Hi, I'd like us to build a programmable tennis ball launcher for clubs and coaches. They run it themselves most days and pay for their own repairs, so wearing parts must be replaceable with ordinary hand tools. It takes standard tennis balls, 65.4 to 68.6 mm across and 58 g, and should carry 150 with the top heaped. Drills are picked on a phone. I want 20 to 140 km/h, topspin and backspin, anything from flat drives to lobs 40 degrees up, and a ball every 2 to 9 seconds. From the middle of its own baseline it must reach both doubles sidelines at the far one. Any two balls in a row may go to different places, and the player shouldn't be able to read the next direction from the machine.

One coach has to wheel it to the court and lift it into a car: under 25 kg empty, and no more than 850 mm high, 450 wide and 550 long when packed. It runs on a 24 V battery, draws 300 W at most and should last a two-hour session. It lives on dry outdoor courts, clay included, so expect dust but no rain. Children will be near it. Switching off must stop the feed at once and bring everything that spins to rest within half a minute.

Plan on 300 a year at a middle price. We're a small sheet-metal and plastics-forming shop with a few lathes. We can pay for one or two small mould tools, but not for big ones, and two people put the machines together by hand.

The designer's answer:

**1. What the court asks for**

- Aim: the far doubles corner lies atan(5.49/23.77) = 13° off the middle. I allow 18° each way, and 0 to 45° up.
- Shot: a 58 g ball at 140 km/h (38.9 m/s) carries 44 J. I design for 370 N of recoil and 700 N of squeeze on each wheel.
- Lifting: about 21 kg of machine and 8.7 kg of balls put 290 N on the handle.

**2. Two driven wheels throw the ball**

Compressed air would need a compressor and a tank within 300 W. One wheel against a fixed pad always spins the ball the same way. Two wheels with a motor each give speed by their mean and spin by their difference.

The wheels are 90 mm across with a 46 mm gap. At 9,000 rpm the rim runs at π · 0.09 · 150 = 42 m/s, or 153 km/h, which leaves little for slip. The lower wheel's mount slides in slots, so the gap can be set from 34 to 54 mm. Each motor gives 0.1 N m · 942 rad/s = 94 W. Over 2 s the pair can return 377 J against the ball's 44 J, and the rest covers losses.

**3. The wheels don't hang on the motors**

On the motor's 5 mm shaft, 700 N acting 14.5 mm out would give 10.2 N m / 12.3 mm³, over 800 MPa. So each wheel has a 10 mm 42CrMo4 spindle in two 6900 bearings, on either side of the ball's line. They sit in a turned aluminium cup that reaches into the hollow wheel. The front bearing takes 700 · 10/12 = 583 N. The motor shaft carries torque only.

Both cups bolt to one 10 mm 6061 plate. At the lower seat about 42 mm of its width is left between the cut-outs, so the stress is 700 · 43 / (42 · 10²/6) = 43 MPa.

**4. Only the head aims, inside a fixed shell**

Turning the whole machine would move 30 kg and show the player the next direction. Here the head tilts in a yoke that pans, behind a 166 × 216 mm window. Both axes cross in the middle of the 46 mm gap, so recoil along the shot puts almost no torque on the drives while both wheels push alike. At a 34 mm gap the ball passes 6 mm off the tilt axis, and 370 N give 2.2 N m for an instant. With 1.6 N m for the head's weight that makes 3.8, under the tilt drive's peak of 6.3 N m. With spin the wheels push unequally, and the difference acts at the axles, 68 mm off: some 40 N of it uses up the rest of that peak. The load on worm and teeth must be worked out before release, and a stronger drive or a slip clutch fitted if it is too high.

- Both axes use the same 0.5 N m, 30 rpm worm gearmotor, a 20-tooth brass pinion and a steel sector of a 140-tooth wheel. That gives 0.5 · 7 · 0.9 = 3.15 N m and 26°/s. The head, about 3.2 kg, needs 1.6 N m even with its centre of mass 50 mm off the axis.
- The worms hold position without power, so there are no brakes.
- Full tilt takes 45/26 = 1.7 s and full pan 36/26 = 1.4 s, both inside the 2 s interval.
- The pan spindle runs in two 6004 bearings 18 mm apart. Recoil loads the upper one with 370 · 163/18 = 3.35 kN, against a static rating of 5 kN.
- The tilt bearings are spherical, because folded cheeks can't keep two bores in line. They have no seals of their own against clay dust, so a foam ring covers each on the inside and a rubber cap on the outside.

**5. One ball at a time, at every angle**

A stacked tube would feed simply, but 150 balls won't fit in one. A disc with four 74 mm pockets turns in a well under the hopper. At 7.5 rpm it drops a ball every 2 s; its motor gives 10 rpm. The 3.5 N m make 54 N at the pockets. A leaf spring over the drop hole holds back the next ball and yields to one that is half in. A jam shows in the motor current, and the controller reverses the disc.

The ball lands on two rails that tilt with the head and curve round the upper wheel at 99 mm radius, 48 mm apart. This presses the smallest ball 1 mm and the largest 5 mm into the tread, so the wheel pulls the ball in and no pusher is needed.

**6. Frame and covers**

A 3 mm steel base carries everything. Four folded posts hold a deck for the hopper and feed motor. Two 128 mm road wheels and two screw feet carry the base. The handle rises 350 mm and puts the grip about 960 mm above the ground.

Shell, neck and hopper are ABS with 3 mm walls. Injection tools of that size are ruled out, and folded metal would dent and rattle under the balls.

**7. Power and stopping**

A 24 V, 10 Ah pack sits low at the rear and comes out through a door in the base. With all motors at their rating the machine draws about 12.3 A, or 295 W. While the wheels speed up, their motors may take 7.5 A each, or 2 · 7.5 · 24 = 360 W, so the controller caps the machine's total at 300 W. The main switch has two poles. Off, one cuts the feed and aiming supply; the other disconnects the wheels' supply from the pack and puts a 1.5 ohm brake resistor across it.

**8. Making it at 300 a year**

- Covers: vacuum formed with 1 to 3° of draft, then routed, so inside corners of window and slots have 3 mm radii.
- Frame, yoke, rails and brackets: laser cut, bent (except the flat rails) and powder coated; the inner bend radius equals the sheet thickness. Clinch nuts allow assembly from one side.
- Spindles, housings, cups, hubs and axle: turned. Pinions and sectors: hobbed.
- Feed disc: moulded ABS, 2.5 mm walls with 1° draft, from a small tool.
- Treads: TPU moulded on the aluminium hub, locked by 18 dovetail bores, then trued on the lathe.
- Bought: motors, bearings, foam rings and caps, sensors, battery, handle, road wheels and feet.

**9. Assembly and service**

1. Fit feet, axle, road wheels and pan bearings to the base, then the yoke base and pan drive.
2. Build the head on the bench, set the gap, close the cheeks round its pivots and cap the tilt bearings.
3. Lay the cables. Those to the yoke and head rise along the cheeks, with slack for their movements.
4. Add posts and deck, lower the shell, then fit hopper, disc and leaf spring.
5. Fit handle, rear panel and battery.

The control board is on the rear panel, and its leads have loops that let it come out 150 mm for plugging. The battery comes out with all covers on. Launch wheels need the rear panel, handle, hopper and shell off, the yoke opened and the tilt sector removed, and hub and tread are replaced together. The wheel, pan and tilt bearings are press fits and would need a puller or a small press, so their spares come ready pressed on spindle or in housing.

**10. Check against the brief**

| Target | Verdict |
|---|---|
| 140 km/h | Probably missed: I estimate 110 to 133 at the 34 mm gap and 80 to 110 at 46 mm; to be tested. By the low estimate the wheel motors need a winding for 9,000 · 140/110 = 11,500 rpm, with torque and braking worked out again within 300 W; test first whether the ball lacks grip, which faster wheels can't mend |
| 20 km/h | To be tested; rim speed at 1,200 rpm is 20 km/h |
| Topspin and backspin | Met by separate wheel speeds; amount to be tested |
| Sidelines, 40° lobs | Met: 18° each way, 45° up |
| Ball every 2 to 9 s | Met by the disc; reliable feeding, with gate and shutter, to be tested |
| New aim for each ball | 1.7 s at full speed; to be tested with starting and stopping, and with the wheels changing speed under the 300 W cap. The largest jump in speed misses 2 s: from 1,200 to 9,000 rpm a wheel of about 4 · 10⁻⁴ kg m² takes 817 · 4 · 10⁻⁴/0.14 = 2.3 s at peak torque, so it needs a lighter wheel or a stronger motor |
| Direction hidden | Partly met: the shell stays still, but the head can be seen through the window from close by |
| 150 balls | About 36 litres to the rim holds some 140, so only heaped; to be counted |
| Under 25 kg | Estimated at 19 to 21 kg; to be weighed |
| 850 × 450 × 550 mm | Met: 747 × 400 × 492, which leaves the shutter 58 mm in front |
| 24 V, 300 W | Met: 295 W with all motors at their rating, and 300 W by the controller's cap while the wheels speed up, which slows speed changes |
| Two hours | To be tested: 240 Wh allows 120 W on average |
| Safe switch-off | Partly missed: the disc stops at once, but a ball already on the rails is still thrown, so a gate before the wheels, sprung shut, must hold it back; its place and drive are to be worked out, and it is to be tested at full tilt, where the ball lands close to the tread; wheels should lose half their speed every 3 s, to be tested |
| Hand-tool repairs | Met: launch wheels, motors and battery need only hand tools, and so do the wheel, pan and tilt bearings, as their spares come ready pressed |
| Phone drills | Radio controller on the board; to be tested, once the phone's app and drills are written |
| Middle price | Not costed; to be done before release, with shutter, gate, hopper guard and stop button |

Weak spots:

- Below a 42 mm gap, dusty treads may not draw in every ball, so the fastest setting needs clean wheels. The coach must wipe them at each refill, at rest and with the shutter unlatched by key; whether that is enough is to be tested.
- A hand can reach the wheels through the window. With children near, the coach must keep them away from the front. A latched shutter, sprung shut, must cover the window from outside, as the head leaves no room inside; it may open only for a shot, when a sensor finds nobody within reach, and the gate only after it. It also hides the aim; its speed, cost and strength against a ball are to be worked out.
- A hand can also reach the turning disc through the open hopper, where it pushes with 54 N or more. A guard that still lets balls in is to be worked out before release.
- The stop is a rocker switch at the rear, with no separate emergency button. A red latching one within reach from both sides must do the same as the switch. The contacts of common ones don't carry 12.3 A at 24 V DC, so it needs a relay that drops out to the brake resistor; relay, wiring and place are to be worked out.
- The only seals against clay dust are the ball bearings' own and the rings and caps of the tilt bearings; how long they keep it out is to be tested.

The model that follows has no shutter, gate, hopper guard or stop button yet, and its wheel motors are those for 9,000 rpm. Please don't release it before the shutter, gate, hopper guard and stop button are in and tested.

design.py (build123d, millimetres) builds the pieces and their assembly, and ends with product, the parts list, where each made piece names the folder of its shop programs. Its other words: bodies: what moves as one, the first standing still; joins: how the copies of a body hold; joints: a tree, each at 0 in the pose drawn; holds_by: the pair that keeps a setting, or hand, or load; couples: gears, screws, belts and cables; cables: drawn only; order: each copy with the way it comes from, and how far; show: about six seconds of the product at work; carries: the load of its use; yearly: how many are made in a year; spec: the ratings, loads, sizes and flows of such a product; drives: what moves each axis; tools: tool points with their payload. Part 1 of 3:

FILE: design.py
"""Programmable two-wheel tennis ball launcher. +x is the way of the shot."""

import functools
import math

from build123d import *


def sin(degrees):
    return math.sin(math.radians(degrees))


def cos(degrees):
    return math.cos(math.radians(degrees))


def tan(degrees):
    return math.tan(math.radians(degrees))


def polar(radius, degrees, x=0, y=0):
    return x + radius * cos(degrees), y + radius * sin(degrees)


# ---------------------------------------------------------------- sizes

CLEAR = {3: 3.4, 4: 4.5, 5: 5.5}  # clearance holes
CLINCH_HOLE = {3: 4.2, 4: 5.4, 5: 6.4}
RIVET_HOLE = {4: 6, 5: 7}
PILOT_PLAY = 0.1  # of the holes in sheet that set a gear's centre
THIN, SHEET, THICK, PLATE = 1.5, 2, 3, 5  # sheet gauges; each is bent to an inner radius of one thickness
WALL = 3  # of the three formed covers
CUT_R = 3  # corners that the router leaves in window and slots

# Shell
NOSE_X = -40  # the fronts of shell and hopper are barrels about this upright axis
SKIRT_Z, BAND_Z, SHELL_TOP = 57, 91, 386
SHELL_HALF, SHELL_REAR, SHELL_NOSE_R = 172, -201, 253  # at the top of the band
SHELL_DRAFT = 1
SHELL_SWEEP_R, SHELL_SWEEP_Z = 625, 78  # the front's upright curve and the height of its centre
SHELL_CORNER_R, SHELL_CREASE_R, SHELL_EDGE_R = 28, 30, 7
BAND_STEP, BAND_EDGE_R, BAND_ARCH_R = 4, 6, 97
ARCH_R, ARCH_Y = 78, 158
WINDOW_W, WINDOW_H, WINDOW_Z = 166, 216, 239
RIM_SCREW_Z, RIM_SCREW_X, RIM_SCREW_ANGLES = 75, 22, (-30, 0, 30)
COVER_HOLE = 6.5  # for M5, with room for the scatter of forming
TOP_OPENING_D, TOP_SCREW_HOLE = 88, 12  # over feed motor and drop hole, and round the deck's screws
HATCH_W, HATCH_H = 124, 156  # behind the panel

# Neck and hopper
NECK_Z = SHELL_TOP + 0.5  # it hangs from the hopper, to which it is cemented, just clear of the shell
NECK_HALF, NECK_REAR, NECK_NOSE_X, NECK_NOSE_R = 158, -192, -60, 166
NECK_CORNER_R, NECK_CREASE_R, NECK_EDGE_R = 18, 30, 6
SEAT_Z, SEAT_R, SEAT_SLOPE = 449.5, 115, 4  # neck and hopper meet on a shallow cone that falls to the well
WELL_R, WELL_DRAFT, WELL_EDGE_R, WELL_FOOT_R = 113, 3, 3, 7
HOPPER_Z, HOPPER_TOP, HOPPER_HALF, HOPPER_REAR, HOPPER_DRAFT = 454, 747, 165, -207, 2
HOPPER_NOSE_R, HOPPER_SWEEP_R, HOPPER_SWEEP_Z = 255, 420, 700
HOPPER_CORNER_R, HOPPER_CREASE_R, HOPPER_EDGE_R = 28, 20, 8
NECK_MOUTH_R, HOPPER_SEAT_HOLE = 123, 11  # the holes take the heads of the neck's rivet nuts and a spacer
SLOT_Z, SLOT_PITCH, SLOT_H, SLOT_WIDTHS = 506, 68, 25, (204, 244, 264, 268)

# Chassis
BASE_Z = 56
BASE_TOP = BASE_Z + THICK
RIM_TAB_W, RIM_TAB_H, RIM_PLAY, SIDE_FLANGE_X, REAR_FLANGE_W = 24, 22, 0.5, (-52, 116), 222
EAR_X, EAR_TOP = (-190, -64), 150  # the walls of the wheel wells
AXLE_X, TYRE_D, TYRE_W, TYRE_Y, RIM_D = -148, 128, 32, 178, 88
AXLE_Z = TYRE_D / 2
AXLE_D, JOURNAL_D, AXLE_SHOULDER_Y, AXLE_END_Y, AXLE_SCREW_Y = 12, 10, 160, 195.3, 145
AXLE_FLAT = AXLE_Z - BASE_TOP
FOOT_X, FOOT_Y, FOOT_D, PAD_H = 155, 128, 70, 8
WELD_NUT = (19, 10, 14.8, 1.2)  # DIN 929 M12: across flats, height, pilot and its length
POST_XS, POST_Y, POST_W, POST_LIP, POST_TAB, POST_HOLE, POST_PITCH = (-115, 5), 148, 40, 12, 20, 10, 16
DECK_TOP = SHELL_TOP - WALL
DECK_Z = DECK_TOP - SHEET
DECK_HALF, DECK_FRONT, DECK_FLANGE_X, DECK_LIP, DECK_TAB_W = 150, 88, (-160, 24), 22, 60
BATTERY_X, BATTERY_L, BATTERY_W, BATTERY_H = -79, 150, 72, 70
BATTERY_SOCKET, BATTERY_SOCKET_H, STRAP_W, STRAP_FOOT, STRAP_HOLE = (-25, -45), 8, 30, 18, 9  # the socket faces up, so that plug and leads pass the base with the pack
BATTERY_PLAY, FOAM_SIZE, FOAM_FITTED = 0.5, (24, 100, 6), 4  # the pack goes up through the base against a foam pad under the strap
STRAP_Z = BASE_Z + BATTERY_H + FOAM_FITTED
DOOR_SIZE, DOOR_PITCH = (84, 188), (54, 172)
RESISTOR_X, RESISTOR_SIZE, RESISTOR_FOOT, RESISTOR_PITCH, RESISTOR_LUG = -172, (16, 50, 16), (29, 2), (21, 40), 10  # brakes the wheels when the machine is switched off

# Feeder
FEED_X, POCKET_R, POCKET_D, POCKETS, DROP_D = -60, 65, 74, 4, 78
DROP_X = FEED_X + POCKET_R
FLOOR_Z = SHELL_TOP + WALL
DISC_D, DISC_WALL, DISC_Z, DISC_DEPTH, DISC_DRAFT, DISC_RIB_H, DISC_RIB_R = 220, 2.5, 444, 48, 1, 6, (42, 106)
DISC_WEB = (1.8, 16, 20)  # thickness, length and depth
FEED_HUB_D, FEED_FLANGE_D, FEED_FLANGE_H, FEED_PILOT_D, FEED_BORE_DEPTH, FEED_SET_Z = 24, 40, 8, 12, 16, 8
FEED_WASHER = (13, 24, 2.5)
FEED_HOLE_D, WELL_SCREW_R, WELL_SCREW_ANGLES = 44, 92, (45, 135, 225, 315)  # a driver reaches the screws through the pockets
STIRRER_R, STIRRER_D, STIRRER_H = 30, 12, 72
TAB_SCREW_R, TAB_PITCH, TAB_SPACER_H = 140, 16, 14  # the separator stands on two posts, one behind the other, which no ball can rest against
TAB_T, TAB_BEND_R, TAB_NECK, TAB_TAIL = 0.6, 2.5, 26, 30  # a leaf spring, which gives way to a ball that is half in its pocket
TAB_PADDLE, TAB_W, TAB_WING, TAB_FLARE, TAB_SWEEP = (-96, -42), 30, 18, 30, 22
BALL_SENSOR_X, BALL_SENSOR_PITCH = DROP_X + 55, 25

# Aiming gimbal: both axes cross in the gap between the wheels
PAN_X, TILT_Z = 102, 209
TILT, TILT_RANGE, PAN_RANGE, OVERRUN = 40, 45, 18, 2
MODULE, SECTOR_TEETH, PINION_TEETH, BACKLASH = 1.5, 140, 20, 0.1
GEAR_RATIO = SECTOR_TEETH / PINION_TEETH
GEAR_CENTRES = MODULE * (SECTOR_TEETH + PINION_TEETH) / 2
SECTOR_TIP_R, SECTOR_HUB_R, SECTOR_HALF = MODULE * (SECTOR_TEETH / 2 + 1), 22, 12.5 * 360 / SECTOR_TEETH
SECTOR_EDGE = SECTOR_HALF - math.degrees(math.asin(SECTOR_HUB_R / SECTOR_TIP_R))
PINION_ANGLE = 213  # where the tilt pinion lies, seen from the tilt axis
SECTOR_ANGLE = PINION_ANGLE - TILT_RANGE / 2
PINION_HUB_D, PINION_HUB_H, PINION_FACE, PINION_GAP, PINION_SET_Z = 16, 9, 7, 3, 4.5
STOP_R, STOP_SLOT_W, PAN_STOP_R, SECTOR_SCREW_R = 50, 9, 85, 66
PAN_SENSE_R, PAN_SENSOR_LIFT, TILT_SENSE_R, TILT_SENSOR_LIFT = 77, 8, 98, 2
PILOT_D, HUB_FLANGE_D, HUB_PCD = 10, 38, 28  # shared by spindle and pivots
PAN_BEARING, PAN_BEARING_ZS = (20, 42, 12), (40, 58)  # two sealed 6004 take the moment of the recoil, with 3.3 kN of the 5 that each bears
PAN_TOP = PAN_BEARING_ZS[1] + PAN_BEARING[2]
PAN_BODY_D, PAN_FLANGE_D, PAN_PCD, PAN_LIP, RETAINER_R = 48, 76, 62, (37, 2), 27.5
SPINDLE_D, SPINDLE_SHOULDER, SPINDLE_FLANGE_H = PAN_BEARING[0] + 0.01, (26, 1), 5  # the journal is k5
PAN_SECTOR_Z = PAN_TOP + SPINDLE_SHOULDER[1] + SPINDLE_FLANGE_H
YOKE_Z = PAN_SECTOR_Z + PLATE
YOKE_X, YOKE_LIP, YOKE_SCREW_XS, YOKE_SCREW_Z = (-85, 0), 21, (-73, -43, -13), 97
YOKE_FRONT = 26  # the yoke base is a channel whose lips run on past the spindle, where the recoil bends it most
PAN_MOTOR_Z = PAN_SECTOR_Z - 1 + PINION_FACE + PINION_HUB_H + PINION_GAP
BRACKET_W, BRACKET_HALF, BRACKET_FOOT, BRACKET_HOLE, DOWEL, DOWEL_X = 34, 41, 18, 9, (4, 8), 10
CHEEK_Y, WING_X, WING_Z, WING_L, WING_FLARE = 54, (-122, -62), 335, 32, 30
BACK_R, BACK_ANGLES, BACK_LENGTHS, BACK_TAB, BACK_TAB_HOLE = 200, (175, 150), (88, 74), 16, 8
HOUSING_PILOT_D, HOUSING_D, HOUSING_FLANGE_D, HOUSING_FLANGE_H, HOUSING_PCD, HOUSING_H = 30, 28, 50, 5, 41, 8.5
BEARING_D, BEARING_BORE, BEARING_W, BEARING_OUTER_W, BEARING_BALL, BEARING_Y = 19, 10, 9, 6, 16, 57  # spherical plain bearings GE 10 C, which align themselves in the sheet cheeks
DUST_RING, DUST_CAP = (13.1, 24), (31, 10.5, 1.5)  # they keep clay out of these bearings: bore and outside of the foam; outside, height and wall of the cap

# Launch head; in its own frame x runs along the shot and z toward the upper wheel
WHEEL_D, WHEEL_W, WHEEL_HUB_D, WHEEL_GAP = 90, 44, 60, 46
GAP_RANGE = (34, 54)  # narrow for the fastest shots, while the treads are clean, and for soft balls
WHEEL_Z = (WHEEL_D + WHEEL_GAP) / 2
TREAD_T, TREAD_EDGE_R, HUB_BORE_D, HUB_DISH_D, HUB_WEB = 7, 9, 53, 52, (-19, -9)
TREAD_KEY_D, TREAD_KEYS = 6, [polar(35.8, 10 + 20 * k) for k in range(18)]  # bores that open through the rim: the bonded tread fills them as dovetails
WHEEL_BEARING, WHEEL_BEARING_YS = (10, 22, 6), (-5, 7)  # two 6900 on either side of the ball's line carry each wheel
SHAFT_D, COLLAR_D, KEY_W, KEY_L, KEY_DEPTH, KEY_Z, WHEEL_SET_Z = WHEEL_BEARING[0], 13.5, 3, 8, 1.8, -13.5, 4
HEAD_Y, HEAD_T, HEAD_HALF, HEAD_WAIST = 38, 10, 35, 31
HEAD_REAR, HEAD_FOOT = 62, 31  # the plate's spine, which carries the squeeze past both motor seats, and its end beyond the lower one
MOTOR_D, MOTOR_L, MOTOR_Y, MOTOR_BOSS, MOTOR_PCD, MOTOR_SHAFT = 42, 66, 19, (17.5, 4.5), 29, (5, 17, 4.5)  # frame 775; its shaft's diameter, length and size across the flat
CUP_D, CUP_BORE, CUP_FLOOR, CUP_FLANGE_D, CUP_FLANGE_H, CUP_SPIGOT_D, CUP_SPIGOT_H = 49, 43, 4, 70, 8, 46, 2
CUP_NOSE_D, CUP_THROAT_D, CUP_ACCESS_D = 40, 19, 4  # the throat clears the motor's boss: the motor centres itself by its shaft
CUP_HOLES = [(x, y) for x in (-28.5, 28.5) for y in (-11, 11)]
# The rails hold every ball 1 to 5 mm into the upper tread, which rolls it into the gap at any tilt; between the cheeks no ball can climb on to one rail
RAIL_R, RAIL_DEPTH, RAIL_ANGLES, RAIL_HEEL, RAIL_TAIL, RAIL_GAUGE = 99, 33, (27, 60), 21, 118, 48
TIE_R, TIE_ANGLES, TAIL_TIE_R, TIE_TAIL, TAIL_SPACER = 122, (28, 45), 117, 85, (5.3, 10)
STAY_D, STAY_END_D, STAY_BORE, STAY_SINK_D, STAY_THREAD, STAY_DRILL = 14, 10, 10.2, 16, 13, 16  # two stays, fitted in reamed holes, make plate and sector one frame
SPACER_L = HEAD_Y - RAIL_GAUGE / 2 - THICK
GUARD_R, GUARD_ANGLES, GUARD_W, GUARD_L = 46.5, (86, 128), 32, 86

# Worm gearmotors: gearbox length, width, height, shaft to its end, can diameter, can length, shaft, its length, across its flat, bush, hole pitches, screw
AIM_MOTOR = (46, 32, 25, 14.5, 24.4, 31, 6, 14, 5.5, 10, (33, 18), 3)
FEED_MOTOR = (58, 40, 33, 18, 31.5, 52, 8, 15, 7, 13, (48, 30), 4)
SENSOR_SIZE, SENSOR_HOLES = (30, 12, 7), (9, 21)  # flat home sensor; holes from its sensing spot

# Rear panel, board and handle
PANEL_Z, PANEL_W, PANEL_H = 250, 132, 196  # it comes out between the handle's tubes
PANEL_HOLES = [(x, y) for x in (-45, 45) for y in (-90, 90)]
SWITCH_AT, FUSE_AT, LAMP_AT, CHARGE_AT = (-36, 56), (0, 56), (21, 56), (43, 56)
SWITCH_CUT, FUSE_HOLE, LAMP_HOLE, CHARGE_HOLE = (28.7, 22), 12.2, 8.2, 12.2
BOARD_W, BOARD_H, BOARD_T, BOARD_R, BOARD_Y, BOARD_LIFT = 120, 106, 1.6, 3, -22, 12
BOARD_HOLES = [(x * (BOARD_W / 2 - 5), y * (BOARD_H / 2 - 5)) for x in (-1, 1) for y in (-1, 1)]
SOCKETS = {  # the middle of each plug on the board
    "Power plug": [(-12, -45)], "Wheel plug": [(12, -45), (37, -45)], "Aim plug": [(49, 4), (-49, 4)],
    "Sensor plug": [(52, 16), (-52, 16), (52, 28)], "Small plug": [(-52, 28)], "Panel plug": [(-43, -13)],
}
HEAVY_PINS = {"Power plug": (2, 5, 1.8), "Wheel plug": (5, 3.96, 1.7), "Panel plug": (7, 3.96, 1.7)}  # count, pitch and hole
PLUG_SIZES = {
    "Power plug": (10.2, 5.2, 20), "Wheel plug": (19.8, 8.5, 16.5), "Panel plug": (27.7, 8.5, 16.5), "Aim plug": (17.4, 5.8, 10), "Sensor plug": (9.9, 5.8, 10), "Small plug": (7.4, 5.8, 10),
}
HANDLE_X, HANDLE_Y, HANDLE_TUBE, HANDLE_TOP, HANDLE_TRAVEL = -232, 78, (16, 20), 570, 350
HANDLE_SCREW_Y, HANDLE_SCREW_Z, HANDLE_PAD, HANDLE_FOOT_Z = 96, 364, 8, 115  # the tubes end high enough to clear the court when it is towed
GRIP_X, GRIP_Z, GRIP_HALF, GRIP_SIZE = -262, 610, 55, (20, 24)  # the grip is bowed back, and leaves 35 for the fingers as it passes the hopper's rim
CLIP_D, CLIP_T, CLIP_REACH = 12, 1.2, 14
CHEEK_CLIP, BASE_CLIP_XS, BASE_CLIP_Y, DECK_CLIP_X = (-62, 158), (-25, -88), 108, -60


# ---------------------------------------------------------------- helpers

UP = (Align.CENTER, Align.CENTER, Align.MIN)
DOWN = (Align.CENTER, Align.CENTER, Align.MAX)
FLIP = Rot(180, 0, 0)


def spot(origin, z_dir, x_dir=None):
    return Plane(origin, x_dir, z_dir).location


def side(y):
    """An upright plate whose face lies at y and whose thickness runs toward -y."""
    return spot((0, y, 0), (0, -1, 0), (1, 0, 0))


def outline(*corners):
    """A face from its corners (x, y) or (x, y, radius)."""
    with BuildSketch() as sketch:
        Polygon(*[c[:2] for c in corners], align=None)
        for x, y, radius in (c for c in corners if len(c) == 3):
            fillet(sketch.vertices().sort_by_distance((x, y, 0))[0], radius)
    return sketch.sketch


def chamfered(corners):
    """A lathe section (diameter, z) or (diameter, z, chamfer), with its chamfers worked out."""
    points = []
    for k, (d, z, *size) in enumerate(corners):
        if not size:
            points.append((d, z))
            continue
        for to_d, to_z, *_ in (corners[k - 1], corners[(k + 1) % len(corners)]):
            share = size[0] / math.hypot((to_d - d) / 2, to_z - z)
            points.append((d + (to_d - d) * share, z + (to_z - z) * share))
    return points


def turn(corners, mode=Mode.ADD):
    """Revolves a lathe section about z."""
    with BuildSketch(Plane.XZ) as section:
        Polygon(*[(d / 2, z) for d, z in chamfered(corners)], align=None)
    revolve(section.sketch, axis=Axis.Z, mode=mode)


def holes(places, d, depth=60, mode=Mode.SUBTRACT):
    """Round holes, each as far above its place as below."""
    with Locations(*places):
        Cylinder(d / 2, depth, mode=mode)


def folded(sheet, at, heading, t, angle, radius=None):
    """The plane of the flat that follows a bend: x along the bend, y away from it. The bend starts at the point at of the sheet and leaves by heading."""
    centre = t + (radius or t) if angle > 0 else -(radius or t)
    return sheet * Pos(*at) * Rot(0, 0, heading - 90) * Pos(0, 0, centre) * Rot(angle, 0, 0) * Pos(0, 0, -centre)


def bend(sheet, at, heading, t, angle, width, radius=None):
    start = Plane(sheet * Pos(*at) * Rot(0, 0, heading - 90))
    with BuildSketch(Plane(start.from_local_coords((0, 0, t / 2)), start.x_dir, start.y_dir)) as section:
        Rectangle(width, t)
    pivot = start.from_local_coords((0, 0, t + (radius or t) if angle > 0 else -(radius or t)))
    revolve(section.sketch, axis=Axis(pivot, start.x_dir * math.copysign(1, angle)), revolution_arc=abs(angle))


def flange(sheet, at, heading, t, angle, width, length, corner=3, bores=(), radius=None):
    """Adds a bend and the flat beyond it, with holes (x, y, diameter), and returns that flat's plane."""
    bend(sheet, at, heading, t, angle, width, radius)
    flat = folded(sheet, at, heading, t, angle, radius)
    rounding = (corner,) if corner else ()
    with BuildSketch(Plane(flat)) as leg:
        add(outline((-width / 2, 0), (width / 2, 0), (width / 2, length, *rounding), (-width / 2, length, *rounding)))
        for x, y, d in bores:
            with Locations((x, y)):
                Circle(d / 2, mode=Mode.SUBTRACT)
    extrude(leg.sketch, amount=t, dir=Plane(flat).z_dir)
    return flat


def tooth_gap(teeth):
    """The involute gap that follows the tooth on +x."""
    pitch_r, involute = MODULE * teeth / 2, lambda a: math.tan(a) - a
    base_r, root_r, tip_r = pitch_r * cos(20), pitch_r - 1.25 * MODULE, pitch_r + MODULE + 0.2
    half = lambda r: math.degrees((math.pi * MODULE / 2 + BACKLASH) / (2 * pitch_r) - involute(math.radians(20)) + involute(math.acos(min(base_r / r, 1))))
    low = max(base_r, root_r)
    flank = lambda way: [polar(r, 180 / teeth + way * half(r)) for r in (low + (tip_r - low) * k / 4 for k in range(5))]
    with BuildSketch() as gap:
        with BuildLine():
            for way in (-1, 1):
                Spline(*flank(way))
            Line(flank(-1)[-1], flank(1)[-1])
            floor = [polar(root_r, 180 / teeth + way * half(root_r)) for way in (-1, 1)]
            Polyline(*([flank(-1)[0], *floor, flank(1)[0]] if low > root_r else floor))
        make_face()
    return gap.sketch


def meshing(line, sector_angle):
    """The pinion's angle at which it meshes with a sector, on the line of centres at that angle."""
    return line + 180 - (0.5 - (line - sector_angle) * SECTOR_TEETH / 360) * 360 / PINION_TEETH


def motor_holes(motor):
    length, _, _, end, *_, (along, across), _ = motor
    return [(end - length / 2 + x * along / 2, y * across / 2) for x in (-1, 1) for y in (-1, 1)]


def on_rail(radius, angle, tail=0):
    """A point of the head, round the upper wheel from the gap backward, and then on along the tangent."""
    return -radius * sin(angle) - tail * cos(angle), WHEEL_Z - radius * cos(angle) + tail * sin(angle)


def sense_angle(radius):
    """From the pinion to a home sensor at that radius, which the sector's edge passes at mid travel."""
    return SECTOR_EDGE + math.degrees(math.asin(SECTOR_HUB_R / radius))


def on_seat(radius, angle, lift=0):
    """A place on the cone between neck and hopper, square to it; x points away from the well."""
    return Pos(FEED_X, 0, 0) * Rot(0, 0, angle) * Pos(radius, 0, SEAT_Z + (radius - SEAT_R) * tan(SEAT_SLOPE)) * Rot(0, -SEAT_SLOPE, 0) * Pos(0, 0, lift)


def shell_grown(z):
    """How far the shell's wall stands outside its sizes at the top of the band."""
    return (BAND_Z - z) * tan(SHELL_DRAFT)


def flat_xy(place):
    return place.position.X, place.position.Y


# ---------------------------------------------------------------- places

HERE = Location()
BASE = Pos(0, 0, BASE_Z)
RIM_EDGE = BAND_STEP - WALL + shell_grown(BASE_Z + 2 * THICK) - 2 * THICK - RIM_PLAY  # from the shell's sizes to where the base's bends start
RIM_SAG = RIM_TAB_W**2 / (8 * SHELL_NOSE_R)  # a flat tab in the round nose
RIM_BEND, RIM_HOLE = 90 + SHELL_DRAFT, RIM_SCREW_Z - BASE_Z - 2 * THICK
NOSE_TABS = [(polar(SHELL_NOSE_R + RIM_EDGE - RIM_SAG, a, NOSE_X), a) for a in RIM_SCREW_ANGLES]
SIDE_TABS = [((RIM_SCREW_X, s * (SHELL_HALF + RIM_EDGE)), s * 90) for s in (-1, 1)]
REAR_TAB = ((SHELL_REAR - RIM_EDGE, 0), 180)
RIM_SCREWS = [folded(BASE, *tab, THICK, RIM_BEND) * Pos(0, RIM_HOLE, -WALL - RIM_PLAY - RIM_SAG * (tab in NOSE_TABS)) * FLIP for tab in SIDE_TABS + NOSE_TABS]
RIM_NUTS = [folded(BASE, *tab, THICK, RIM_BEND) * Pos(x, RIM_HOLE, THICK) for tab, x in [*[(tab, 0) for tab in SIDE_TABS + NOSE_TABS], *[(REAR_TAB, s * HANDLE_SCREW_Y) for s in (-1, 1)]]]

DECK = Pos(0, 0, DECK_Z)
DECK_TAB = ((SHELL_REAR - shell_grown(DECK_Z - SHEET) + WALL + RIM_PLAY + 2 * SHEET, 0), 180)
DECK_BEND, DECK_HOLE = SHELL_DRAFT - 90, DECK_Z - SHEET - HANDLE_SCREW_Z
DECK_FLANGE = folded(DECK, *DECK_TAB, SHEET, DECK_BEND)
HANDLE_PADS = [folded(BASE, *REAR_TAB, THICK, RIM_BEND) * Pos(0, RIM_HOLE, -WALL - RIM_PLAY) * FLIP, DECK_FLANGE * Pos(0, DECK_HOLE, SHEET + RIM_PLAY + WALL)]
HANDLE_HOLES = [pad * Pos(s * HANDLE_SCREW_Y, 0) for pad in HANDLE_PADS for s in (-1, 1)]

POST_L = DECK_Z - BASE_TOP - 4 * SHEET
POSTS = [Pos(x, s * POST_Y, (DECK_Z + BASE_TOP) / 2) * spot((0, 0, 0), (0, -s, 0), (s, 0, 0)) for x in POST_XS for s in (1, -1)]
POST_FOOT, POST_HEAD = [folded(HERE, (0, s * POST_L / 2), s * 90, SHEET, 90) for s in (-1, 1)]
POST_FEET = [post * POST_FOOT * Pos(s * POST_PITCH / 2, POST_HOLE) for post in POSTS for s in (-1, 1)]
POST_HEADS = [post * POST_HEAD * Pos(0, POST_HOLE) for post in POSTS]

FEET = [Pos(FOOT_X, s * FOOT_Y, 0) for s in (-1, 1)]
AXLE_ENDS = [spot((AXLE_X, 0, AXLE_Z), (0, s, 0), (1, 0, 0)) for s in (-1, 1)]
ROAD_WHEELS = [end * Pos(0, 0, TYRE_Y) for end in AXLE_ENDS]
AXLE_HOLES = [(AXLE_X, s * AXLE_SCREW_Y) for s in (-1, 1)]
STRAP_HALF = BATTERY_L / 2 + BATTERY_PLAY - SHEET
STRAP_HOLES = [(BATTERY_X, s * (STRAP_HALF + 3 * SHEET + STRAP_HOLE)) for s in (-1, 1)]
DOOR_HOLES = [(BATTERY_X + x * DOOR_PITCH[0] / 2, y * DOOR_PITCH[1] / 2) for x in (-1, 1) for y in (-1, 1)]
RESISTOR = Pos(RESISTOR_X, 0, BASE_TOP)
RESISTOR_HOLES = [(s * RESISTOR_PITCH[0] / 2, s * RESISTOR_PITCH[1] / 2) for s in (-1, 1)]

FEED = Pos(FEED_X, 0, DECK_Z)
DISC = Pos(FEED_X, 0, DISC_Z)
FEED_HUB_H = DISC_Z - DECK_TOP
DISC_HOLES = [polar(HUB_PCD / 2, 90 * k) for k in range(4)]
WELL_HOLES = [polar(WELL_SCREW_R, a, FEED_X) for a in WELL_SCREW_ANGLES]
TAB = on_seat(TAB_SCREW_R, 0, 1 + TAB_SPACER_H)  # the posts stand on the heads of their rivet nuts
TAB_SCREWS = [(s * TAB_PITCH / 2, 0) for s in (-1, 1)]
TAB_HOLES = [on_seat(TAB_SCREW_R, 0) * Pos(*p) for p in TAB_SCREWS]
BALL_SENSOR_HOLES = [(BALL_SENSOR_X + 6, s * BALL_SENSOR_PITCH / 2) for s in (-1, 1)]

PAN = Pos(PAN_X, 0, 0)
HUB_HOLES = [polar(HUB_PCD / 2, 60 + 120 * k) for k in range(3)]
PAN_HOLES = [polar(PAN_PCD / 2, 45 + 90 * k) for k in range(4)]
RETAINERS = [(0, s * RETAINER_R) for s in (-1, 1)]
PAN_BEARINGS = [PAN * Pos(0, 0, z) for z in PAN_BEARING_ZS]
PAN_SECTOR = PAN * Pos(0, 0, PAN_SECTOR_Z) * Rot(0, 0, 180)
PAN_MOTOR = spot((PAN_X - GEAR_CENTRES, 0, PAN_MOTOR_Z), (0, 0, -1), (0, -1, 0))
PAN_SHAFT = spot(PAN_MOTOR.position, (0, 0, -1), polar(1, meshing(180, 180)))
BRACKET_HOLES = [(PAN_X - GEAR_CENTRES, s * (BRACKET_HALF + 3 * SHEET + BRACKET_HOLE)) for s in (-1, 1)]
BRACKET_DOWELS = [(x + math.copysign(DOWEL_X, y), y) for x, y in BRACKET_HOLES]
PAN_STOP_ANGLE = SECTOR_EDGE + math.degrees(math.asin((SECTOR_HUB_R + 4) / PAN_STOP_R)) + PAN_RANGE + OVERRUN
PAN_STOPS = [polar(PAN_STOP_R, 180 + s * PAN_STOP_ANGLE, PAN_X) for s in (-1, 1)]
PAN_SENSOR = PAN * Rot(0, 0, 180 - sense_angle(PAN_SENSE_R)) * Pos(PAN_SENSE_R, 0, BASE_TOP + PAN_SENSOR_LIFT)

GIMBAL = Pos(PAN_X, 0, TILT_Z)
CHEEKS = {1: PAN * side(CHEEK_Y + SHEET), -1: PAN * side(-CHEEK_Y)}
TRUNNIONS = [GIMBAL * spot((0, 0, 0), (0, s, 0), (1, 0, 0)) for s in (1, -1)]
HOUSING_HOLES = [polar(HOUSING_PCD / 2, 120 * k) for k in range(3)]
TILT_PINION_AT = polar(GEAR_CENTRES, PINION_ANGLE, 0, TILT_Z)
TILT_MOTOR = PAN * spot((TILT_PINION_AT[0], -CHEEK_Y - SHEET, TILT_PINION_AT[1]), (0, 1, 0), (0, 0, -1))
TILT_PHASE = meshing(PINION_ANGLE, SECTOR_ANGLE + TILT)
TILT_SHAFT = spot(TILT_MOTOR.position, (0, 1, 0), (cos(TILT_PHASE), 0, sin(TILT_PHASE)))
TILT_STOP_AT = polar(STOP_R, PINION_ANGLE, 0, TILT_Z)
TILT_SENSOR_AT = polar(TILT_SENSE_R, PINION_ANGLE + sense_angle(TILT_SENSE_R), 0, TILT_Z)
TILT_SENSOR = PAN * spot((TILT_SENSOR_AT[0], TILT_SENSOR_LIFT - CHEEK_Y, TILT_SENSOR_AT[1]), (0, 1, 0), (1, 0, 0))
BACK_X, BACK_Z = polar(BACK_R, BACK_ANGLES[0], 0, TILT_Z)
BACK = PAN * spot((BACK_X, 0, BACK_Z), (cos(BACK_ANGLES[0]), 0, sin(BACK_ANGLES[0])), (0, -1, 0))
BACK_FOLD = ((0, BACK_LENGTHS[0] / 2), 90, SHEET, BACK_ANGLES[1] - BACK_ANGLES[0])
BACK_FACETS = [HERE, folded(HERE, *BACK_FOLD) * Pos(0, BACK_LENGTHS[1] / 2)]
BACK_HOLES = [BACK * folded(facet, (s * (CHEEK_Y - 2 * SHEET), 0), 90 - s * 90, SHEET, 90) * Pos(0, BACK_TAB_HOLE) for facet in BACK_FACETS for s in (-1, 1)]

HEAD = GIMBAL * Rot(0, -TILT, 0)
SHOT = (cos(TILT), 0, sin(TILT))
SPINDLES = [HEAD * spot((0, 0, s * WHEEL_Z), (0, 1, 0), (1, 0, 0)) for s in (1, -1)]
WHEEL_BEARINGS = [spindle * Pos(0, 0, y) for spindle in SPINDLES for y in WHEEL_BEARING_YS]
TILT_SECTOR = HEAD * side(-HEAD_Y) * Rot(0, 0, SECTOR_ANGLE)
PIVOTS = [HEAD * spot((0, s * (HEAD_Y + PLATE), 0), (0, s, 0), (cos(SECTOR_ANGLE), 0, sin(SECTOR_ANGLE))) for s in (1, -1)]
TIES = [on_rail(TIE_R, a) for a in TIE_ANGLES]
TAIL_TIE = on_rail(TAIL_TIE_R, RAIL_ANGLES[1], TIE_TAIL)
STAY_SEATS = [HEAD * spot((x, s * (HEAD_Y + PLATE), z), (0, s, 0), (1, 0, 0)) for s in (1, -1) for x, z in TIES]
SECTOR_TIES = [flat_xy(Rot(0, 0, -SECTOR_ANGLE) * Pos(*tie)) for tie in TIES]
GAP_SLOT = GAP_RANGE[1] - GAP_RANGE[0]
GAP_SLOT_Z = WHEEL_Z - WHEEL_D - sum(GAP_RANGE) / 2

REAR = spot((SHELL_REAR - shell_grown(PANEL_Z), 0, PANEL_Z), (-cos(SHELL_DRAFT), 0, sin(SHELL_DRAFT)), (0, -1, 0))
PANEL = REAR * Pos(0, 0, 1)  # on the heads of its rivet nuts
PANEL_FACE = PANEL * Pos(0, 0, SHEET)
BOARD = PANEL_FACE * Pos(0, BOARD_Y, -BOARD_LIFT) * Rot(0, 180, 0)

WINDOW = spot((SHELL_NOSE_R + NOSE_X - 40, 0, WINDOW_Z), (1, 0, 0), (0, 1, 0))
HATCH = spot(REAR.position, (-1, 0, 0), (0, -1, 0))
ARCHES = [spot((AXLE_X, s * ARCH_Y, AXLE_Z), (0, s, 0), (-s, 0, 0)) for s in (-1, 1)]
SLOTS = [spot((HOPPER_NOSE_R + NOSE_X - 40, 0, SLOT_Z + k * SLOT_PITCH), (1, 0, 0), (0, 1, 0)) for k in range(len(SLOT_WIDTHS))]

CHEEK_CLIPS = [PAN * spot((CHEEK_CLIP[0], s * (CHEEK_Y + SHEET), CHEEK_CLIP[1]), (0, s, 0), (1, 0, 0)) for s in (1, -1)]
BASE_CLIPS = [spot((x, s * BASE_CLIP_Y, BASE_TOP), (0, 0, 1), (0, s, 0)) for x in BASE_CLIP_XS for s in (1, -1)]
DECK_CLIP = spot((DECK_CLIP_X, DECK_HALF + SHEET, DECK_Z - SHEET - DECK_LIP / 2 - CLIP_REACH), (0, -1, 0), (0, 0, 1))


# ---------------------------------------------------------------- covers


def hull(z0, z1, half, rear, lean, nose_x, nose, corner_r, crease_r):
    """A drafted block, half wide and reaching back to rear at z0, whose front is turned about nose_x. nose: its lines and arcs (radius, z), rising."""
    with BuildPart() as block:
        with BuildSketch(Plane.XY.offset(z0)):
            Polygon((rear, -half), (300, -half), (300, half), (rear, half), align=None)
        extrude(amount=z1 - z0, taper=lean)
        with BuildSketch(Plane((nose_x, 0, 0), x_dir=(0, -1, 0), z_dir=(-1, 0, 0))):
            with BuildLine():
                for points in nose:
                    ThreePointArc(*points) if len(points) == 3 else Line(*points)
                foot, top = nose[0][0], nose[-1][-1]
                Polyline(top, (500, top[1]), (500, foot[1]), foot)
            make_face()
        revolve(axis=Axis((nose_x, 0, 0), (0, 0, 1)), revolution_arc=180, mode=Mode.SUBTRACT)
        upright = lambda: [e for e in block.edges() if e.bounding_box().size.Z > 20 and abs(e.center().Y) > 100]
        fillet([e for e in upright() if e.center().X < rear + 30], corner_r)
        fillet([e for e in upright() if e.center().X > nose_x], crease_r)
    return block.part


def above_seat(lift):
    """All that lies above the cone between neck and hopper, raised by lift."""
    with BuildPart() as room:
        with BuildSketch(Plane.XZ.shift_origin((FEED_X, 0, 0))):
            z = lambda r: SEAT_Z + lift / cos(SEAT_SLOPE) + (r - SEAT_R) * tan(SEAT_SLOPE)
            Polygon((0, z(40)), (40, z(40)), (400, z(400)), (400, 900), (0, 900), align=None)
        revolve(axis=Axis((FEED_X, 0, 0), (0, 0, 1)))
    return room.part


def seat_rim(part):
    """The edges in which that cone meets a cover's walls."""
    cone = max(part.faces().filter_by(GeomType.CONE), key=lambda face: face.area * abs(face.normal_at().Z))
    return [e for e in cone.edges() if min(math.dist(flat_xy(Pos(e @ k)), (FEED_X, 0)) for k in (0, 1)) > SEAT_R]


@functools.cache
def shell_skin(inset, foot=SKIRT_Z):
    """The shell as one solid, inset from its outer face."""
    sweep_r = lambda z: (SHELL_NOSE_R - SHELL_SWEEP_R + math.sqrt((SHELL_SWEEP_R - inset) ** 2 - (z - SHELL_SWEEP_Z) ** 2), z)
    band_r = lambda z: (SHELL_NOSE_R + BAND_STEP - inset + shell_grown(z), z)
    block = lambda top, out, nose: hull(foot, top, SHELL_HALF + out + shell_grown(foot), SHELL_REAR - out - shell_grown(foot), SHELL_DRAFT, NOSE_X, [nose], SHELL_CORNER_R + out, SHELL_CREASE_R + out)
    with BuildPart() as band:
        add(block(PANEL_Z, BAND_STEP - inset, [band_r(0), band_r(SHELL_TOP)]))
        with BuildSketch(Plane.XZ) as reach:
            Rectangle(800, 2 * (BAND_Z - inset))
            with Locations((AXLE_X, AXLE_Z)):
                Circle(BAND_ARCH_R - inset)
            fillet([v for v in reach.vertices() if AXLE_X < v.X < 0], BAND_EDGE_R + 1 + inset)
        extrude(amount=300, both=True, mode=Mode.INTERSECT)
        tops = [face for face in band.faces() if face.normal_at().Z > 0.2]
        fillet([e for face in tops for e in face.edges() if sum(e in other.edges() for other in tops) == 1], BAND_EDGE_R - inset)
    with BuildPart() as skin:
        add(block(SHELL_TOP - inset, -inset, [sweep_r(0), sweep_r(WINDOW_Z), sweep_r(SHELL_TOP + 1)]))
        fillet(skin.faces().sort_by(Axis.Z)[-1].edges(), SHELL_EDGE_R - inset)
        add(band.part)
    return skin.part


def make_shell():
    with BuildPart() as shell:
        add(shell_skin(0))
        add(shell_skin(WALL, SKIRT_Z - 20), mode=Mode.SUBTRACT)
        with BuildSketch(Plane(WINDOW)):
            RectangleRounded(WINDOW_W, WINDOW_H, CUT_R)
        extrude(amount=70, both=True, mode=Mode.SUBTRACT)
        with BuildSketch(Plane(HATCH)):
            RectangleRounded(HATCH_W, HATCH_H, CUT_R)
        extrude(amount=10, both=True, mode=Mode.SUBTRACT)
        with Locations(*ARCHES):
            Cylinder(ARCH_R, 30, align=UP, mode=Mode.SUBTRACT)
        with BuildSketch(Plane.XY.offset(SHELL_TOP)):
            with Locations(((FEED_X + DROP_X) / 2, 0)):
                SlotCenterToCenter(POCKET_R, TOP_OPENING_D)
            with Locations(*map(flat_xy, POST_HEADS), *BALL_SENSOR_HOLES):
                Circle(TOP_SCREW_HOLE / 2)
            with Locations(*WELL_HOLES):
                Circle(COVER_HOLE / 2)
        extrude(amount=-2 * WALL, mode=Mode.SUBTRACT)
        holes(RIM_SCREWS + HANDLE_HOLES, COVER_HOLE, 4 * WALL)
        holes([REAR * Pos(*p) for p in PANEL_HOLES], RIVET_HOLE[4], 4 * WALL)
    return shell.part


@functools.cache
def neck_skin(inset, foot=NECK_Z):
    """The neck as one solid, inset from its outer face."""
    grown = (NECK_Z - foot) * tan(SHELL_DRAFT) - inset
    nose = [(NECK_NOSE_R - inset + (NECK_Z - z) * tan(SHELL_DRAFT), z) for z in (foot - 1, HOPPER_Z + 21)]
    with BuildPart() as skin:
        add(hull(foot, HOPPER_Z + 20, NECK_HALF + grown, NECK_REAR - grown, SHELL_DRAFT, NECK_NOSE_X, [nose], NECK_CORNER_R - inset, NECK_CREASE_R - inset))
        add(above_seat(-inset), mode=Mode.SUBTRACT)
        fillet(seat_rim(skin.part), NECK_EDGE_R - inset)
    return skin.part


def make_neck():
    with BuildPart() as neck:
        add(neck_skin(0))
        add(neck_skin(WALL, SHELL_TOP - 15), mode=Mode.SUBTRACT)
        holes([(FEED_X, 0, SEAT_Z)], 2 * NECK_MOUTH_R, 30)
        holes(TAB_HOLES, RIVET_HOLE[5], 10)
    return neck.part


@functools.cache
def hopper_skin(inset, top=HOPPER_TOP):
    """The hopper as one solid, inset from its outer face."""
    sweep_r = lambda a: (HOPPER_NOSE_R - HOPPER_SWEEP_R + (HOPPER_SWEEP_R - inset) * cos(a), HOPPER_SWEEP_Z - (HOPPER_SWEEP_R - inset) * sin(a))
    brow = sweep_r(SHELL_DRAFT)
    nose = [[sweep_r(40), sweep_r(20), brow], [brow, (brow[0] + 100 * tan(SHELL_DRAFT), brow[1] + 100)]]
    foot = SEAT_Z + inset
    grown = (foot - HOPPER_Z) * tan(HOPPER_DRAFT) - inset
    with BuildPart() as skin:
        add(hull(foot, top, HOPPER_HALF + grown, HOPPER_REAR - grown, -HOPPER_DRAFT, NOSE_X, nose, HOPPER_CORNER_R - inset, HOPPER_CREASE_R - inset))
        add(above_seat(inset), mode=Mode.INTERSECT)
        fillet(seat_rim(skin.part), HOPPER_EDGE_R - inset)
        with BuildSketch(Plane.XZ.shift_origin((FEED_X, 0, 0))):  # the well in which the feed disc turns
            floor, r = SHELL_TOP + inset, lambda z: WELL_R + WALL - inset + (z - FLOOR_Z) * tan(WELL_DRAFT)
            add(outline((0, floor), (r(floor), floor, WELL_FOOT_R - inset), (r(HOPPER_Z + 10), HOPPER_Z + 10), (0, HOPPER_Z + 10)))
        revolve(axis=Axis((FEED_X, 0, 0), (0, 0, 1)))
        fillet([e for e in skin.edges().filter_by(GeomType.CIRCLE) if abs(e.radius - r(SEAT_Z)) < 1 and e.arc_center.Z > SEAT_Z - 10], WELL_EDGE_R + inset)
    return skin.part


def make_hopper():
    with BuildPart() as hopper:
        add(hopper_skin(0))
        add(hopper_skin(WALL, HOPPER_TOP + 15), mode=Mode.SUBTRACT)
        for place, width in zip(SLOTS, SLOT_WIDTHS):
            with BuildSketch(Plane(place)):
                RectangleRounded(width, SLOT_H, CUT_R)
            extrude(amount=90, both=True, mode=Mode.SUBTRACT)
        holes([(FEED_X, 0, FLOOR_Z)], FEED_HOLE_D, 10)
        holes([(DROP_X, 0, FLOOR_Z)], DROP_D, 10)
        holes([(*p, FLOOR_Z) for p in WELL_HOLES], COVER_HOLE, 10)
        holes(TAB_HOLES, HOPPER_SEAT_HOLE, 10)
    return hopper.part


# ---------------------------------------------------------------- chassis


def make_base_plate():
    ear_y, side_y, rear_x = ARCH_Y - 2 * THICK, SIDE_TABS[1][0][1], REAR_TAB[0][0]
    tab_end = lambda k, s: polar(s * (RIM_TAB_W / 2 + 4), NOSE_TABS[k][1] + 90, *NOSE_TABS[k][0])
    left = [tab_end(1, 1), polar(SHELL_NOSE_R - 3, 15, NOSE_X), tab_end(2, -1), tab_end(2, 1), (142, 160), (SIDE_FLANGE_X[1] + 4, side_y), (SIDE_FLANGE_X[0] - 4, side_y),
            (SIDE_FLANGE_X[0] - 4, ear_y, 3), (EAR_X[0], ear_y), (rear_x, ear_y - 12)]
    notch = AXLE_D + 2
    with BuildPart() as base:
        with BuildSketch():
            add(outline(*left, *[(x, -y, *r) for x, y, *r in reversed(left)]))
            with Locations((BATTERY_X, 0)):  # the way in for the battery and its leads
                RectangleRounded(BATTERY_W + 2 * BATTERY_PLAY, BATTERY_L + 2 * BATTERY_PLAY, 3, mode=Mode.SUBTRACT)
        extrude(amount=THICK)
        for tab in NOSE_TABS:
            flange(HERE, *tab, THICK, RIM_BEND, RIM_TAB_W, RIM_TAB_H, bores=[(0, RIM_HOLE, CLINCH_HOLE[5])])
        flange(HERE, *REAR_TAB, THICK, RIM_BEND, REAR_FLANGE_W, RIM_TAB_H, bores=[(s * HANDLE_SCREW_Y, RIM_HOLE, CLINCH_HOLE[5]) for s in (-1, 1)])
        for s in (-1, 1):
            middle = sum(SIDE_FLANGE_X) / 2
            flange(HERE, (middle, s * side_y), s * 90, THICK, RIM_BEND, SIDE_FLANGE_X[1] - SIDE_FLANGE_X[0], RIM_TAB_H, bores=[(s * (RIM_SCREW_X - middle), RIM_HOLE, CLINCH_HOLE[5])])
            for x0, x1 in ((EAR_X[0], AXLE_X - notch / 2), (AXLE_X + notch / 2, EAR_X[1])):
                bend(HERE, ((x0 + x1) / 2, s * ear_y), s * 90, THICK, 90, x1 - x0)
            root, top = BASE_Z + 2 * THICK, EAR_TOP - BASE_Z - 2 * THICK
            with BuildSketch(Plane(folded(HERE, (0, s * ear_y), s * 90, THICK, 90))):  # the wheel well, notched for the axle
                add(outline((s * EAR_X[0], 0), (s * EAR_X[1], 0), (s * EAR_X[1], top, 70), (s * EAR_X[0], top, 10)))
                with Locations((s * AXLE_X, AXLE_Z - root - notch / 2)):
                    SlotCenterToCenter(notch, notch, rotation=90, mode=Mode.SUBTRACT)
            extrude(amount=THICK)
        holes([(PAN_X, 0)], PAN_BODY_D + PILOT_PLAY, 8)
        holes(BRACKET_DOWELS, DOWEL[0], 8)
        holes(map(flat_xy, FEET), WELD_NUT[2] + 0.2, 8)
        holes([*map(flat_xy, POST_FEET), *AXLE_HOLES, *STRAP_HOLES], CLEAR[5], 8)
        holes(BRACKET_HOLES + PAN_STOPS + [(PAN_X + x, y) for x, y in PAN_HOLES], CLEAR[4], 8)
        holes(DOOR_HOLES + [flat_xy(clip * Pos(CLIP_REACH, 0)) for clip in BASE_CLIPS], CLINCH_HOLE[4], 8)
        holes([flat_xy(PAN_SENSOR * Pos(x, 0)) for x in SENSOR_HOLES] + [(RESISTOR_X + x, y) for x, y in RESISTOR_HOLES], 3, 8)
    return base.part


def make_post():
    with BuildPart() as post:
        with BuildSketch():
            Rectangle(POST_W - 4 * SHEET, POST_L)
        extrude(amount=SHEET)
        for s in (-1, 1):
            flange(HERE, (s * (POST_W / 2 - 2 * SHEET), 0), 90 - s * 90, SHEET, 90, POST_L - 4, POST_LIP)
        for s, xs in ((-1, (-POST_PITCH / 2, POST_PITCH / 2)), (1, (0,))):
            flange(HERE, (0, s * POST_L / 2), s * 90, SHEET, 90, POST_W - 4 * SHEET, POST_TAB, bores=[(x, POST_HOLE, CLINCH_HOLE[5]) for x in xs])
    return post.part


def make_deck():
    rear_x, middle, tab = DECK_TAB[0][0], sum(DECK_FLANGE_X) / 2, DECK_TAB_W / 2 + 3
    left = [(DECK_FRONT, 60, 10), (DECK_FLANGE_X[1] + 3, DECK_HALF), (DECK_FLANGE_X[0] - 3, DECK_HALF), (rear_x, HANDLE_SCREW_Y + tab), (rear_x, HANDLE_SCREW_Y - tab),
            (rear_x + 8, HANDLE_SCREW_Y - tab - 8)]
    with BuildPart() as deck:
        with BuildSketch():
            add(outline(*left, *[(x, -y, *r) for x, y, *r in reversed(left)]))
        extrude(amount=SHEET)
        for s in (-1, 1):
            flange(HERE, (middle, s * DECK_HALF), s * 90, SHEET, -90, DECK_FLANGE_X[1] - DECK_FLANGE_X[0], DECK_LIP)
            flange(HERE, (rear_x, s * HANDLE_SCREW_Y), 180, SHEET, DECK_BEND, DECK_TAB_W, DECK_HOLE + 10, bores=[(0, DECK_HOLE, CLINCH_HOLE[5])])
        holes([(DROP_X, 0)], DROP_D + 2, 6)
        holes([(FEED_X, 0)], FEED_MOTOR[9] + 1, 6)
        holes([(FEED_X + x, y) for x, y in motor_holes(FEED_MOTOR)], CLEAR[4], 6)
        holes(map(flat_xy, POST_HEADS), CLEAR[5], 6)
        holes(WELL_HOLES, CLINCH_HOLE[5], 6)
        holes(BALL_SENSOR_HOLES, CLINCH_HOLE[3], 6)
        holes([DECK.inverse() * DECK_CLIP * Pos(CLIP_REACH, 0)], CLINCH_HOLE[4], 6)
    return deck.part


def make_battery_strap():
    lip, leg_l = BATTERY_W / 2 + BATTERY_PLAY - SHEET, STRAP_Z - BASE_TOP - 3 * SHEET
    with BuildPart() as strap:
        with BuildSketch() as cross:
            Rectangle(STRAP_W, 2 * STRAP_HALF)
            Rectangle(2 * lip, STRAP_W)
            fillet([v for v in cross.vertices() if max(abs(v.X), abs(v.Y)) < STRAP_W], 5)
        extrude(amount=SHEET)
        for s in (-1, 1):
            leg = flange(HERE, (0, s * STRAP_HALF), s * 90, SHEET, -90, STRAP_W, leg_l, corner=0)
            flange(leg, (0, leg_l), 90, SHEET, 90, STRAP_W, STRAP_FOOT, bores=[(0, STRAP_HOLE, CLINCH_HOLE[5])])
            flange(HERE, (s * lip, 0), 90 - s * 90, SHEET, -90, STRAP_W, STRAP_FOOT)
    return strap.part


def make_battery_door():
    with BuildPart() as door:
        with BuildSketch():
            with Locations((BATTERY_X, 0)):
                RectangleRounded(*DOOR_SIZE, 6)
            with Locations(*[(x, y + math.copysign(5, y)) for x, y in STRAP_HOLES]):  # clear of the strap's screws
                SlotCenterToCenter(10, 13, rotation=90, mode=Mode.SUBTRACT)
        extrude(amount=SHEET)
        holes(DOOR_HOLES, CLEAR[4])
    return door.part


AXLE_SECTION = [(0, AXLE_END_Y), (JOURNAL_D - 0.05, AXLE_END_Y, 0.5), (JOURNAL_D - 0.05, AXLE_SHOULDER_Y), (AXLE_D, AXLE_SHOULDER_Y, 0.3)]
AXLE_SECTION += [(d, -z, *c) for d, z, *c in reversed(AXLE_SECTION)]
AXLE_THREAD, AXLE_DRILL = 14, 18  # depths of the M6 holes in its ends


def blind_thread(place, d, core, thread, drilled):
    """A tapped hole that ends in the drill's point, entering against the place's z."""
    with Locations(place):
        Cylinder(d / 2, thread, align=DOWN, mode=Mode.SUBTRACT)
        Cylinder(core / 2, drilled, align=DOWN, mode=Mode.SUBTRACT)
    with Locations(place * Pos(0, 0, -drilled)):
        Cone(0, core / 2, core / 2 / tan(59), align=DOWN, mode=Mode.SUBTRACT)


def make_axle():
    with BuildPart() as axle:
        turn(AXLE_SECTION)
        with Locations((0, AXLE_FLAT, 0)):  # the flat on which it lies on the base
            Box(AXLE_D, AXLE_D, 2 * AXLE_END_Y, align=(Align.CENTER, Align.MIN, Align.CENTER), mode=Mode.SUBTRACT)
        holes([Location((0, 0, s * AXLE_SCREW_Y), (90, 0, 0)) for s in (-1, 1)], 5)
        for end in (HERE, FLIP):
            blind_thread(end * Pos(0, 0, AXLE_END_Y), 6, 5, AXLE_THREAD, AXLE_DRILL)
    return axle.part


def make_panel():
    with BuildPart() as panel:
        with BuildSketch():
            RectangleRounded(PANEL_W, PANEL_H, 8)
            with Locations(SWITCH_AT):
                Rectangle(*SWITCH_CUT, mode=Mode.SUBTRACT)
        extrude(amount=SHEET)
        for at, d in ((FUSE_AT, FUSE_HOLE), (LAMP_AT, LAMP_HOLE), (CHARGE_AT, CHARGE_HOLE)):
            holes([at], d)
        holes(PANEL_HOLES, CLEAR[4])
        holes([(x, BOARD_Y + y) for x, y in BOARD_HOLES], CLINCH_HOLE[3])
    return panel.part


def make_control_board():
    with BuildPart() as board:
        with BuildSketch():
            RectangleRounded(BOARD_W, BOARD_H, BOARD_R)
        extrude(amount=BOARD_T)
        holes(BOARD_HOLES, 3.2)
        for name, (count, pitch, d) in HEAVY_PINS.items():
            holes([(x + pitch * (k - (count - 1) / 2), y) for x, y in SOCKETS[name] for k in range(count)], d)
    return board.part

# ---------------------------------------------------------------- feeder

FEED_HUB_SECTION = [
    (0, FEED_HUB_H + 2), (FEED_PILOT_D - 0.2, FEED_HUB_H + 2, 0.5), (FEED_PILOT_D - 0.2, FEED_HUB_H), (FEED_FLANGE_D, FEED_HUB_H, 0.5),
    (FEED_FLANGE_D, FEED_HUB_H - FEED_FLANGE_H, 0.5), (FEED_HUB_D, FEED_HUB_H - FEED_FLANGE_H), (FEED_HUB_D, FEED_WASHER[2], 0.5),
    (FEED_WASHER[0] - 0.2, FEED_WASHER[2]), (FEED_WASHER[0] - 0.2, 0, 0.3), (FEED_MOTOR[6], 0, 0.4), (FEED_MOTOR[6], FEED_BORE_DEPTH), (0, FEED_BORE_DEPTH + 2.4),
]


def make_feed_hub():
    with BuildPart() as hub:
        turn(FEED_HUB_SECTION)
        holes([(*p, FEED_HUB_H) for p in DISC_HOLES], 4, 2 * FEED_FLANGE_H)
        holes([Location((FEED_HUB_D / 2, 0, FEED_SET_Z), (0, 90, 0))], 5, FEED_HUB_D)
    return hub.part


def pocket_plugs():
    """The room of the disc's pockets."""
    with BuildPart() as plugs:
        with Locations((0, 0, -DISC_DEPTH)):
            with PolarLocations(POCKET_R, POCKETS):
                Cone(POCKET_D / 2, POCKET_D / 2 + (DISC_DEPTH + DISC_WALL) * tan(DISC_DRAFT), DISC_DEPTH + DISC_WALL, align=UP)
    return plugs.part


def make_feed_disc():
    with BuildPart() as disc:
        Cylinder(DISC_D / 2, DISC_WALL, align=UP)
        with PolarLocations(POCKET_R, POCKETS):
            Cone(POCKET_D / 2 + DISC_WALL, POCKET_D / 2 + DISC_WALL + DISC_DEPTH * tan(DISC_DRAFT), DISC_DEPTH, align=DOWN)
        with BuildSketch():  # webs that tie the pockets into a stiff ring
            with PolarLocations(POCKET_R * cos(180 / POCKETS), POCKETS, start_angle=180 / POCKETS):
                Rectangle(*DISC_WEB[:2])
        extrude(amount=-DISC_WEB[2], taper=DISC_DRAFT / 2)
        fillet([e for e in disc.edges() if 1 - DISC_WEB[2] < e.center().Z < 1 and e.length < DISC_D / 2], DISC_WALL / 2)
        add(pocket_plugs(), mode=Mode.SUBTRACT)
        fillet([e for e in disc.edges().filter_by(GeomType.CIRCLE) if abs(e.arc_center.Z - DISC_WALL) < 0.01 and e.radius < DISC_D / 4], DISC_WALL - 0.5)
        with BuildSketch(Plane.XY.offset(DISC_WALL)):  # ribs that steer the balls into the pockets
            with PolarLocations(sum(DISC_RIB_R) / 2, POCKETS, start_angle=180 / POCKETS):
                Rectangle(DISC_RIB_R[1] - DISC_RIB_R[0], DISC_WALL)
        extrude(amount=DISC_RIB_H, taper=2 * DISC_DRAFT)
        fillet([e for e in disc.edges().filter_by(GeomType.LINE) if abs(e.center().Z - DISC_WALL) < 0.01], DISC_WALL / 4)
        holes([(0, 0)], FEED_PILOT_D)
        holes(DISC_HOLES, CLEAR[4])
        holes([polar(STIRRER_R, 180 / POCKETS)], CLEAR[5])
    return disc.part


def make_separator_tab():
    tip, root = TAB_PADDLE
    left = [(TAB_PITCH, TAB_NECK / 2, 12), (root + 10, TAB_NECK / 2, 12), (root + 2, TAB_W / 2), (tip, TAB_W / 2)]
    with BuildPart() as tab:
        with BuildSketch():
            add(outline((TAB_TAIL, 0, 2), *left, *[(x, -y, *r) for x, y, *r in reversed(left)]))
        extrude(amount=TAB_T)
        holes(TAB_SCREWS, CLEAR[5])
        for s in (-1, 1):  # both edges are turned up, and press a ball down whichever way the disc runs
            fold, half = (((tip + root) / 2, s * TAB_W / 2), s * 90, TAB_T, TAB_FLARE), (root - tip) / 2
            bend(HERE, *fold, 2 * half, TAB_BEND_R)
            with BuildSketch(Plane(folded(HERE, *fold, TAB_BEND_R))):  # swept back, so that a ball from the hopper's floor rolls on past it
                add(outline((-s * half, 0), (s * half, 0), (s * (half - TAB_SWEEP), TAB_WING, 12), (-s * half, TAB_WING, 12)))
            extrude(amount=TAB_T)
    return tab.part


# ---------------------------------------------------------------- gimbal

PAN_FLANGE_H, PAN_FLOOR = PAN_TOP - BASE_TOP, PAN_BEARING_ZS[0] - BASE_TOP
PAN_HOUSING_SECTION = [
    (PAN_BEARING[1], PAN_FLANGE_H, 0.4), (PAN_FLANGE_D, PAN_FLANGE_H, 0.5), (PAN_FLANGE_D, 0, 0.5), (PAN_BODY_D, 0), (PAN_BODY_D, PAN_FLOOR - PAN_LIP[1], 1),
    (PAN_LIP[0], PAN_FLOOR - PAN_LIP[1]), (PAN_LIP[0], PAN_FLOOR), (PAN_BEARING[1], PAN_FLOOR),
]
PAN_SPACER = (PAN_LIP[0], PAN_BEARING[1] - 0.2, PAN_BEARING_ZS[1] - PAN_BEARING_ZS[0] - PAN_BEARING[2])  # between the outer rings
SPINDLE_GROOVE = (19, 1.3, PAN_BEARING_ZS[0] - PAN_SECTOR_Z)  # diameter, width and upper flank, for a DIN 471 ring under the lower bearing
SPINDLE_SECTION = [
    (0, PLATE + THICK - 0.5), (PILOT_D - 0.03, PLATE + THICK - 0.5, 0.5), (PILOT_D - 0.03, 0), (HUB_FLANGE_D, 0, 0.5), (HUB_FLANGE_D, -SPINDLE_FLANGE_H, 0.5),
    (SPINDLE_SHOULDER[0], -SPINDLE_FLANGE_H), (SPINDLE_SHOULDER[0], PAN_TOP - PAN_SECTOR_Z), (SPINDLE_D, PAN_TOP - PAN_SECTOR_Z), (SPINDLE_D, SPINDLE_GROOVE[2] - 3.5, 0.5), (0, SPINDLE_GROOVE[2] - 3.5),
]
PIVOT_SHOULDER = BEARING_Y - HEAD_Y - PLATE
PIVOT_GROOVE = (9.6, 1.1, PIVOT_SHOULDER + BEARING_W + 1.1)  # for a DIN 471 ring
